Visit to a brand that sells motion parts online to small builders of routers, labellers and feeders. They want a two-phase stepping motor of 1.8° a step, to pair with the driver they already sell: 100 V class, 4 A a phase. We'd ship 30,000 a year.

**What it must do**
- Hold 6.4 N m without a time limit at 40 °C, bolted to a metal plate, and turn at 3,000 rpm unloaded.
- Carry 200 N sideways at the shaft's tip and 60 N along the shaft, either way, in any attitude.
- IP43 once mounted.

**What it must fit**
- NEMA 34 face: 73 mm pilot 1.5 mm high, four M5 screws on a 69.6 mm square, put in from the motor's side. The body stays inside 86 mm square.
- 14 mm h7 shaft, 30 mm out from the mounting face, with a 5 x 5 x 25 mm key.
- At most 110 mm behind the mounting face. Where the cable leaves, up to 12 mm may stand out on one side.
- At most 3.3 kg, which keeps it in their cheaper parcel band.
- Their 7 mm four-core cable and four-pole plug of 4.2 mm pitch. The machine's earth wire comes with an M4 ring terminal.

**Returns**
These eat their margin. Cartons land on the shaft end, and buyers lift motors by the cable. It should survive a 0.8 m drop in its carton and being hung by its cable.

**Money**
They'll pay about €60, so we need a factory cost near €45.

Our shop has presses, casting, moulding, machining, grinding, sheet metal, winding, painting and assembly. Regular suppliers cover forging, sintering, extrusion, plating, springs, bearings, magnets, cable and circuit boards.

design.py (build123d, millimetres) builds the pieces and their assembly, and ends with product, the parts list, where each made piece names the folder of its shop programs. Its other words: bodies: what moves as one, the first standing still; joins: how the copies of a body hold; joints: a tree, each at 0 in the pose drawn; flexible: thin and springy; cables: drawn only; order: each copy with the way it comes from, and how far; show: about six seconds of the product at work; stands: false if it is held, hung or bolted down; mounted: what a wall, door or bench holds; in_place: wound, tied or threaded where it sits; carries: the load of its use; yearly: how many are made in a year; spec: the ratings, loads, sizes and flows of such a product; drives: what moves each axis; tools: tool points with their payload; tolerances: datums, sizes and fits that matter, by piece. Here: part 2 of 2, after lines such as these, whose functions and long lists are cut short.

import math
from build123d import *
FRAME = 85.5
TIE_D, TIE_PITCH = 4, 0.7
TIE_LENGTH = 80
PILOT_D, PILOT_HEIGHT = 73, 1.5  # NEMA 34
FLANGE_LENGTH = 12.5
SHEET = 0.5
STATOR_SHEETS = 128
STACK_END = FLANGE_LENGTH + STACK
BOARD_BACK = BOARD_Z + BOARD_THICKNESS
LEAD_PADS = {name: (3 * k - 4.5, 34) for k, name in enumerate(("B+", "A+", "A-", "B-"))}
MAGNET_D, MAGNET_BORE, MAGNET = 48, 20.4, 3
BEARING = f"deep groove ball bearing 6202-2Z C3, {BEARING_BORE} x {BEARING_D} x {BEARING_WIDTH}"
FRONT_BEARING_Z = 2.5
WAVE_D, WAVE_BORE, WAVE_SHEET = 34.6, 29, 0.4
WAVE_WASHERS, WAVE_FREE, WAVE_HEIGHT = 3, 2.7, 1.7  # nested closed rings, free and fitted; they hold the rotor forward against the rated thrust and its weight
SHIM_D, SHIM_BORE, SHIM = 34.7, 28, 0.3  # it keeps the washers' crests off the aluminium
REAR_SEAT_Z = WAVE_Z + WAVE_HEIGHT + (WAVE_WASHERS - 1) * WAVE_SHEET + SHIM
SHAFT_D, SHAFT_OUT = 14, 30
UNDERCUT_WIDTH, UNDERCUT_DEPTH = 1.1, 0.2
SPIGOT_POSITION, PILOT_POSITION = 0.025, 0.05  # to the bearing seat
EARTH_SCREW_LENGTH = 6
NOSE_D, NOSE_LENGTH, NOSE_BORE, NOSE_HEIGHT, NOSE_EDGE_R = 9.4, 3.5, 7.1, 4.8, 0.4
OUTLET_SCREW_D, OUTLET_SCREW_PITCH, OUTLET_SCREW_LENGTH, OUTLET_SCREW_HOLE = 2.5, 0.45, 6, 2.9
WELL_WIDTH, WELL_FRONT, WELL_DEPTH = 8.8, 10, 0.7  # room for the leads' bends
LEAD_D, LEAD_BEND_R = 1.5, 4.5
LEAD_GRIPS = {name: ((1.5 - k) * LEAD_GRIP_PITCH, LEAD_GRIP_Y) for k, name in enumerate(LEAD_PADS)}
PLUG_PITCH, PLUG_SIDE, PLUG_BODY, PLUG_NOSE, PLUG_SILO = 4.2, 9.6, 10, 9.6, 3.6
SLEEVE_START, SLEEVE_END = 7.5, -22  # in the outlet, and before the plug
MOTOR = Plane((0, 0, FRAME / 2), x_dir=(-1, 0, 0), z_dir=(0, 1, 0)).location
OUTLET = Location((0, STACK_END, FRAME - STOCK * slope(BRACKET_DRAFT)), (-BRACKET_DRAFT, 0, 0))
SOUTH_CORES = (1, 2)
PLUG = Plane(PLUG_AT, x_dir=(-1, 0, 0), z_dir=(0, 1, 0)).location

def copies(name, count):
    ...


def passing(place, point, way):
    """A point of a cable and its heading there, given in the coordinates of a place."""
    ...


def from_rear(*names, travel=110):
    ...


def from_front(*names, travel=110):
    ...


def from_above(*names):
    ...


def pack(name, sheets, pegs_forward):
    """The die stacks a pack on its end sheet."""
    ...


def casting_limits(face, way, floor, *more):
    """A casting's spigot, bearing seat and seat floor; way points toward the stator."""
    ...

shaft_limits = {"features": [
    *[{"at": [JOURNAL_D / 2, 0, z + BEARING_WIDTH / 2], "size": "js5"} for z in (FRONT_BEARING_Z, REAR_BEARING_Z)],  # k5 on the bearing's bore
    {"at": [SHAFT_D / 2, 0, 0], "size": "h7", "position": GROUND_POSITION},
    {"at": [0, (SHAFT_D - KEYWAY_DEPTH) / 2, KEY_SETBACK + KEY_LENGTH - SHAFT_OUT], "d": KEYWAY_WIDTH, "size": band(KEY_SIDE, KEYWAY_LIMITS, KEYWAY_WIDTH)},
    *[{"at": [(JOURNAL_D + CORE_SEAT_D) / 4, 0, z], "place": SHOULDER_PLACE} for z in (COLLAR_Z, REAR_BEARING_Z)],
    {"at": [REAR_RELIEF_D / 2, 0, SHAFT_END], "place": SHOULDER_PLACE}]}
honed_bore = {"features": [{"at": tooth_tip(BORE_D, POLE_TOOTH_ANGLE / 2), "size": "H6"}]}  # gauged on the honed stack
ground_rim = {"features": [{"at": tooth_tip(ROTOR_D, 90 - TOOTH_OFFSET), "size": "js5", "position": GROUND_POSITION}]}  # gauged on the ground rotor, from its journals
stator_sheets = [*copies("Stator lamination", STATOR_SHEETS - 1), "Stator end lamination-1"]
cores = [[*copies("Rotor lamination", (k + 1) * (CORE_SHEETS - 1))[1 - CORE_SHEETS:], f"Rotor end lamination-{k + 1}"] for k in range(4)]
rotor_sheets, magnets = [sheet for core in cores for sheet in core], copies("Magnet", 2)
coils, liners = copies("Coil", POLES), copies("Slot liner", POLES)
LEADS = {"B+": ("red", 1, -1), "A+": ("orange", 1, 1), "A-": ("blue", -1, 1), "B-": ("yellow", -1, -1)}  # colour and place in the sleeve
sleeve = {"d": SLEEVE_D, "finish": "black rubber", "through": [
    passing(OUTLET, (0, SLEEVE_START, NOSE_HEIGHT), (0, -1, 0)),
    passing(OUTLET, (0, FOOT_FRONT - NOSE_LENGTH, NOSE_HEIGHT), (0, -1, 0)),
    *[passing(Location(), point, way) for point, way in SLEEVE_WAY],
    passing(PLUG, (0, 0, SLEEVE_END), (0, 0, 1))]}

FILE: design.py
board_leads = [{"d": LEAD_D, "finish": f"{colour} plastic", "through": [
    passing(MOTOR, (*LEAD_PADS[name], BOARD_BACK), (0, 0, 1)),
    passing(MOTOR, (-LEAD_GRIPS[name][0], LEAD_PADS[name][1] + LEAD_BEND_R, BOARD_BACK + LEAD_BEND_R), (0, 1, 0)),
    passing(OUTLET, (*LEAD_GRIPS[name], -WELL_DEPTH), (0, 0, 1)),
    passing(OUTLET, (x, SLEEVE_START, NOSE_HEIGHT + z), (0, -1, 0))]} for name, (colour, x, z) in LEADS.items()]
plug_leads = [{"d": LEAD_D, "finish": f"{colour} plastic", "through": [
    passing(PLUG, (x, y, SLEEVE_END), (0, 0, 1)),
    passing(PLUG, (x * PLUG_PITCH / 2, y * PLUG_PITCH / 2, 0), (0, 0, 1)),
    passing(PLUG, (x * PLUG_PITCH / 2, y * PLUG_PITCH / 2, PLUG_BODY / 2), (0, 0, 1))]} for colour, x, y in LEADS.values()]

product = {
    "name": "Hybrid stepping motor, 86 mm, two stacks",
    "yearly": 30000,
    "pieces": {
        "Front flange": {"folder": "front_flange", "material": "aluminium A380", "finish": "aluminium"},
        "Rear bracket": {"folder": "rear_bracket", "material": "aluminium A380", "finish": "aluminium"},
        "Stator lamination": {"folder": "stator_lamination", "material": "electrical steel M400-50A", "finish": "#26272b paint"},
        "Stator end lamination": {"folder": "stator_end_lamination", "material": "electrical steel M400-50A", "finish": "#26272b paint"},
        "Rotor lamination": {"folder": "rotor_lamination", "material": "electrical steel M400-50A", "finish": "steel"},
        "Rotor end lamination": {"folder": "rotor_end_lamination", "material": "electrical steel M400-50A", "finish": "steel"},
        "Shaft": {"folder": "shaft", "material": "stainless steel 303", "finish": "stainless steel"},
        "Front insulator": {"folder": "front_insulator", "material": "PA6-GF30 V0", "finish": "white plastic"},
        "Rear insulator": {"folder": "rear_insulator", "material": "PA6-GF30 V0", "finish": "white plastic"},
        "Slot liner": {"folder": "slot_liner", "material": "PET", "finish": "#e8e2cc plastic"},
        "Coil": {"folder": "coil", "material": "copper", "finish": "copper", "flexible": True},
        "Connection board": {"folder": "connection_board", "material": "FR4", "finish": "green plastic"},
        "Grommet": {"folder": "grommet", "material": "rubber NBR", "finish": "black rubber"},
        "Cord clamp": {"folder": "cord_clamp", "material": "PBT-GF30 V0", "finish": "black plastic"},
        "Lead outlet": {"folder": "lead_outlet", "material": "PBT-GF30 V0", "finish": "black plastic"},
        "Label": {"folder": "label", "material": "PET", "finish": "white plastic"},
        "Magnet": {"bought": f"ring magnet {MAGNET_D} x {MAGNET_BORE} x {MAGNET}, oriented along, supplied unmagnetised, neodymium N38SH, 150 C", "material": "neodymium magnet", "finish": "nickel", "grams": 33},
        "Bearing inner ring": {"bought": BEARING, "material": "steel", "finish": "bright steel", "grams": 13},
        "Bearing outer ring": {"bought": BEARING, "material": "steel", "finish": "bright steel", "grams": 32},
        "Wave washer": {"bought": f"wave spring washer for bearing 6202, {WAVE_D} x {WAVE_BORE} x {WAVE_SHEET}, free height {WAVE_FREE}, 60 N", "material": "spring steel", "finish": "bright steel", "grams": 0.878, "flexible": True},
        "Shim": {"bought": f"shim ring for the outer ring of bearing 6202, {SHIM_BORE} x {SHIM_D} x {SHIM}", "material": "steel", "finish": "bright steel", "grams": 0.78},
        "Key": {"bought": "square-ended parallel key DIN6885 B 5 x 5 x 25, steel C45", "material": "steel C45", "finish": "blackened steel", "grams": 4.91},
        "Tie screw": {"bought": f"long pan head screw M{TIE_D} x {TIE_LENGTH}, cross recess, DIN 7985, 8.8, zinc-plated", "material": "steel", "finish": "zinc steel", "grams": 7.5,
                      "threads": [{"male": True, "d": TIE_D, "pitch": TIE_PITCH, "from": [0, 0, 0], "to": [0, 0, -TIE_LENGTH]}]},
        "Earth screw": {"bought": f"ISO7045 M{TIE_D}x{EARTH_SCREW_LENGTH}", "finish": "zinc steel"},
        "Lock washer": {"bought": "spring lock washer M4, DIN 127 B, 4.1 x 7.6 x 0.9", "material": "zinc steel", "finish": "zinc steel", "grams": 0.186},
        "Outlet screw": {"bought": f"ISO7045 M{OUTLET_SCREW_D}x{OUTLET_SCREW_LENGTH}", "finish": "zinc steel"},
        "Plug": {"bought": "keyed cable plug with crimp contacts, 4 poles, 4.2 mm pitch, 600 V, 9 A", "material": "PA6", "finish": "white plastic", "grams": 2},
    },
    "bodies": {"frame": ["Front flange-1"], "rotor": ["Shaft-1", "Key-1", *rotor_sheets, *magnets, *copies("Bearing inner ring", 2)]},
    "joins": [
        *[[a, b, "weld"] for a, b in zip(stator_sheets, stator_sheets[1:])],  # laser seams along the four scoops stiffen the interlocked pack for honing
        *[[a, b, "press"] for core in cores for a, b in zip(core, core[1:])],
        *[["Magnet-1", core[-1], "glue"] for core in cores[:2]],
        *[["Magnet-2", core[0], "glue"] for core in cores[2:]],
        *[[sheet, "Shaft-1", "press"] for sheet in rotor_sheets[math.ceil(UNDERCUT_WIDTH / SHEET):]],
        *[[inner, "Shaft-1", "press"] for inner in copies("Bearing inner ring", 2)],
        ["Key-1", "Shaft-1", "press"],  # tight by its two flanks only, and shut in by the host's hub
        # the winding's varnish bonds liners, insulators and coils
        *[[liner, stator_sheets[STATOR_SHEETS // 2], "glue"] for liner in liners],
        ["Front insulator-1", stator_sheets[-1], "glue"],
        ["Rear insulator-1", stator_sheets[0], "glue"],
        *[[name, "Rear insulator-1", "glue"] for name in coils],
        *[[name, "Connection board-1", "solder"] for name in coils],
        *[[screw, "Rear bracket-1", "glue"] for screw in (*copies("Tie screw", 4), *copies("Outlet screw", 2))],  # threadlocker, which also seals the outlet's two holes
        ["Label-1", stator_sheets[STATOR_SHEETS // 2], "glue"],
    ],
    "joints": [{"name": "shaft", "type": "hinge", "on": "frame", "moves": "rotor", "at": [0, 0, FRAME / 2], "axis": [0, -1, 0]}],
    # As for every stepping motor, the rating is the holding torque: with 4 A in both phases it holds 6.9 N m cold and 6.7 hot.
    # Stepping on 100 V it turns 4.8 N m up to 400 rpm, 4 at 500 and 2 at 1000; the top speed is without load.
    "drives": [{"joint": "shaft", "by": [stator_sheets[-20], rotor_sheets[12]], "rated": 6.4, "peak": 6.7, "speed": 18000, "brake": False}],
    "tools": [{"on": "Shaft-1", "at": [0, -SHAFT_OUT, FRAME / 2], "payload_kg": 20}],
    # Supply: the host's two-phase chopper driver, 100 V class, set to 4 A a phase; its stop circuit cuts that supply.
    # Phase A: first H-bridge, plug, orange lead, coils 1, 7, 5, 3 in series on the board's front, blue lead.
    # Phase B: second H-bridge, plug, red lead, coils 2, 4, 6, 8 in series on the board's back, yellow lead.
    # Leads 0.5 mm2, plug 9 A, tracks 5 A; fuse and current limit are the driver's. The motor has no brake, encoder, sensor or fan.
    # Earth: the host's own wire, with a ring terminal under the earth screw; the tie screws and the bare end faces carry it to stack and flange.
    # Each lead is one core of the cable from the board to the plug; it is drawn only outside the sheath, and the sheath without the jaws' dents
    "cables": [sleeve, *board_leads, *plug_leads],
    "order": [
        pack("stack", stator_sheets, True),
        *[pack(f"core {k + 1}", core, k in SOUTH_CORES) for k, core in enumerate(cores)],
        {"group": "stator", "steps": [
            {"put": ["@stack"]},
            from_rear(*liners),
            from_front("Front insulator-1"),
            from_rear("Rear insulator-1"),
            {"put": coils, "in_place": "wound"},  # the winder draws each end into its slot; the ends are cropped and dip-tinned together
            from_rear("Connection board-1")]},
        {"group": "rotor", "steps": [  # it is ground, washed and fitted with its magnets still unmagnetised
            {"put": ["Shaft-1"]},
            *[from_rear(name, travel=80) for name in ("@core 1", "Magnet-1", "@core 2", "@core 3", "Magnet-2", "@core 4")],
            from_rear("Bearing inner ring-2", "Bearing outer ring-2"),
            from_front("Bearing inner ring-1", "Bearing outer ring-1")]},
        {"put": ["Rear bracket-1"]},  # it lies on its back, so that the bearing seat pilots and keeps shim and washers
        from_front("Shim-1", travel=25),
        *[from_front(name, travel=25) for name in reversed(copies("Wave washer", WAVE_WASHERS))],
        from_front("@stator"),
        from_front("@rotor"),  # held by its output end
        from_front("Front flange-1"),
        from_front(*copies("Tie screw", 4)),  # the closed motor is then magnetised, its two magnets in opposite senses
        from_rear("Lock washer-1", travel=20),
        from_rear("Earth screw-1", travel=20),
        from_above("Grommet-1"),  # it is threaded on the leads before they are soldered
        from_above("Cord clamp-1"),
        from_above("Lead outlet-1"),  # it is first threaded on the cable
        from_above(*copies("Outlet screw", 2)),
        from_above("Plug-1"),  # its contacts are crimped on the leads and click in from behind
        from_above("Key-1"),
        {"put": ["Label-1"], "from": [1, 0, 0], "travel": 10},
    ],
    "show": [
        *[{"move": {"shaft": angle}, "seconds": 0.6} for angle in (90, 180, 270, 360)],
        {"move": {"shaft": 1080}, "seconds": 2, "steady": True},
        {"move": {"shaft": 0}, "seconds": 2},
    ],
    "tolerances": {
        "Front flange": casting_limits(FLANGE_LENGTH, 1, FRONT_BEARING_Z, {"at": [PILOT_D / 2, 0, -PILOT_HEIGHT / 2], "size": "js8", "position": PILOT_POSITION}),
        "Rear bracket": casting_limits(STACK_END, -1, REAR_SEAT_Z),
        "Shaft": shaft_limits,
        "Stator lamination": honed_bore, "Stator end lamination": honed_bore,
        "Rotor lamination": ground_rim, "Rotor end lamination": ground_rim,
    },
    "carries": [{"on": ["Shaft-1"], "newtons": 200}],
    "stands": False, "mounted": ["Front flange-1"],
    "spec": {"grams": 2900, "volts": 100, "watts": 26, "ip": 43, "mates": [["Front flange-1", "NEMA 34"]],  # the driver's supply class, the loss at standstill, and the protection when mounted
             "loads": [{"joint": "shaft", "newton_metres": 7}, {"on": "Shaft-1", "newtons": 60, "way": [0, -1, 0]},  # the torque is what key and knurl bear when the shaft is forced out of step
                       {"on": "Shaft-1", "newtons": 60, "way": [0, 1, 0]}]},
}
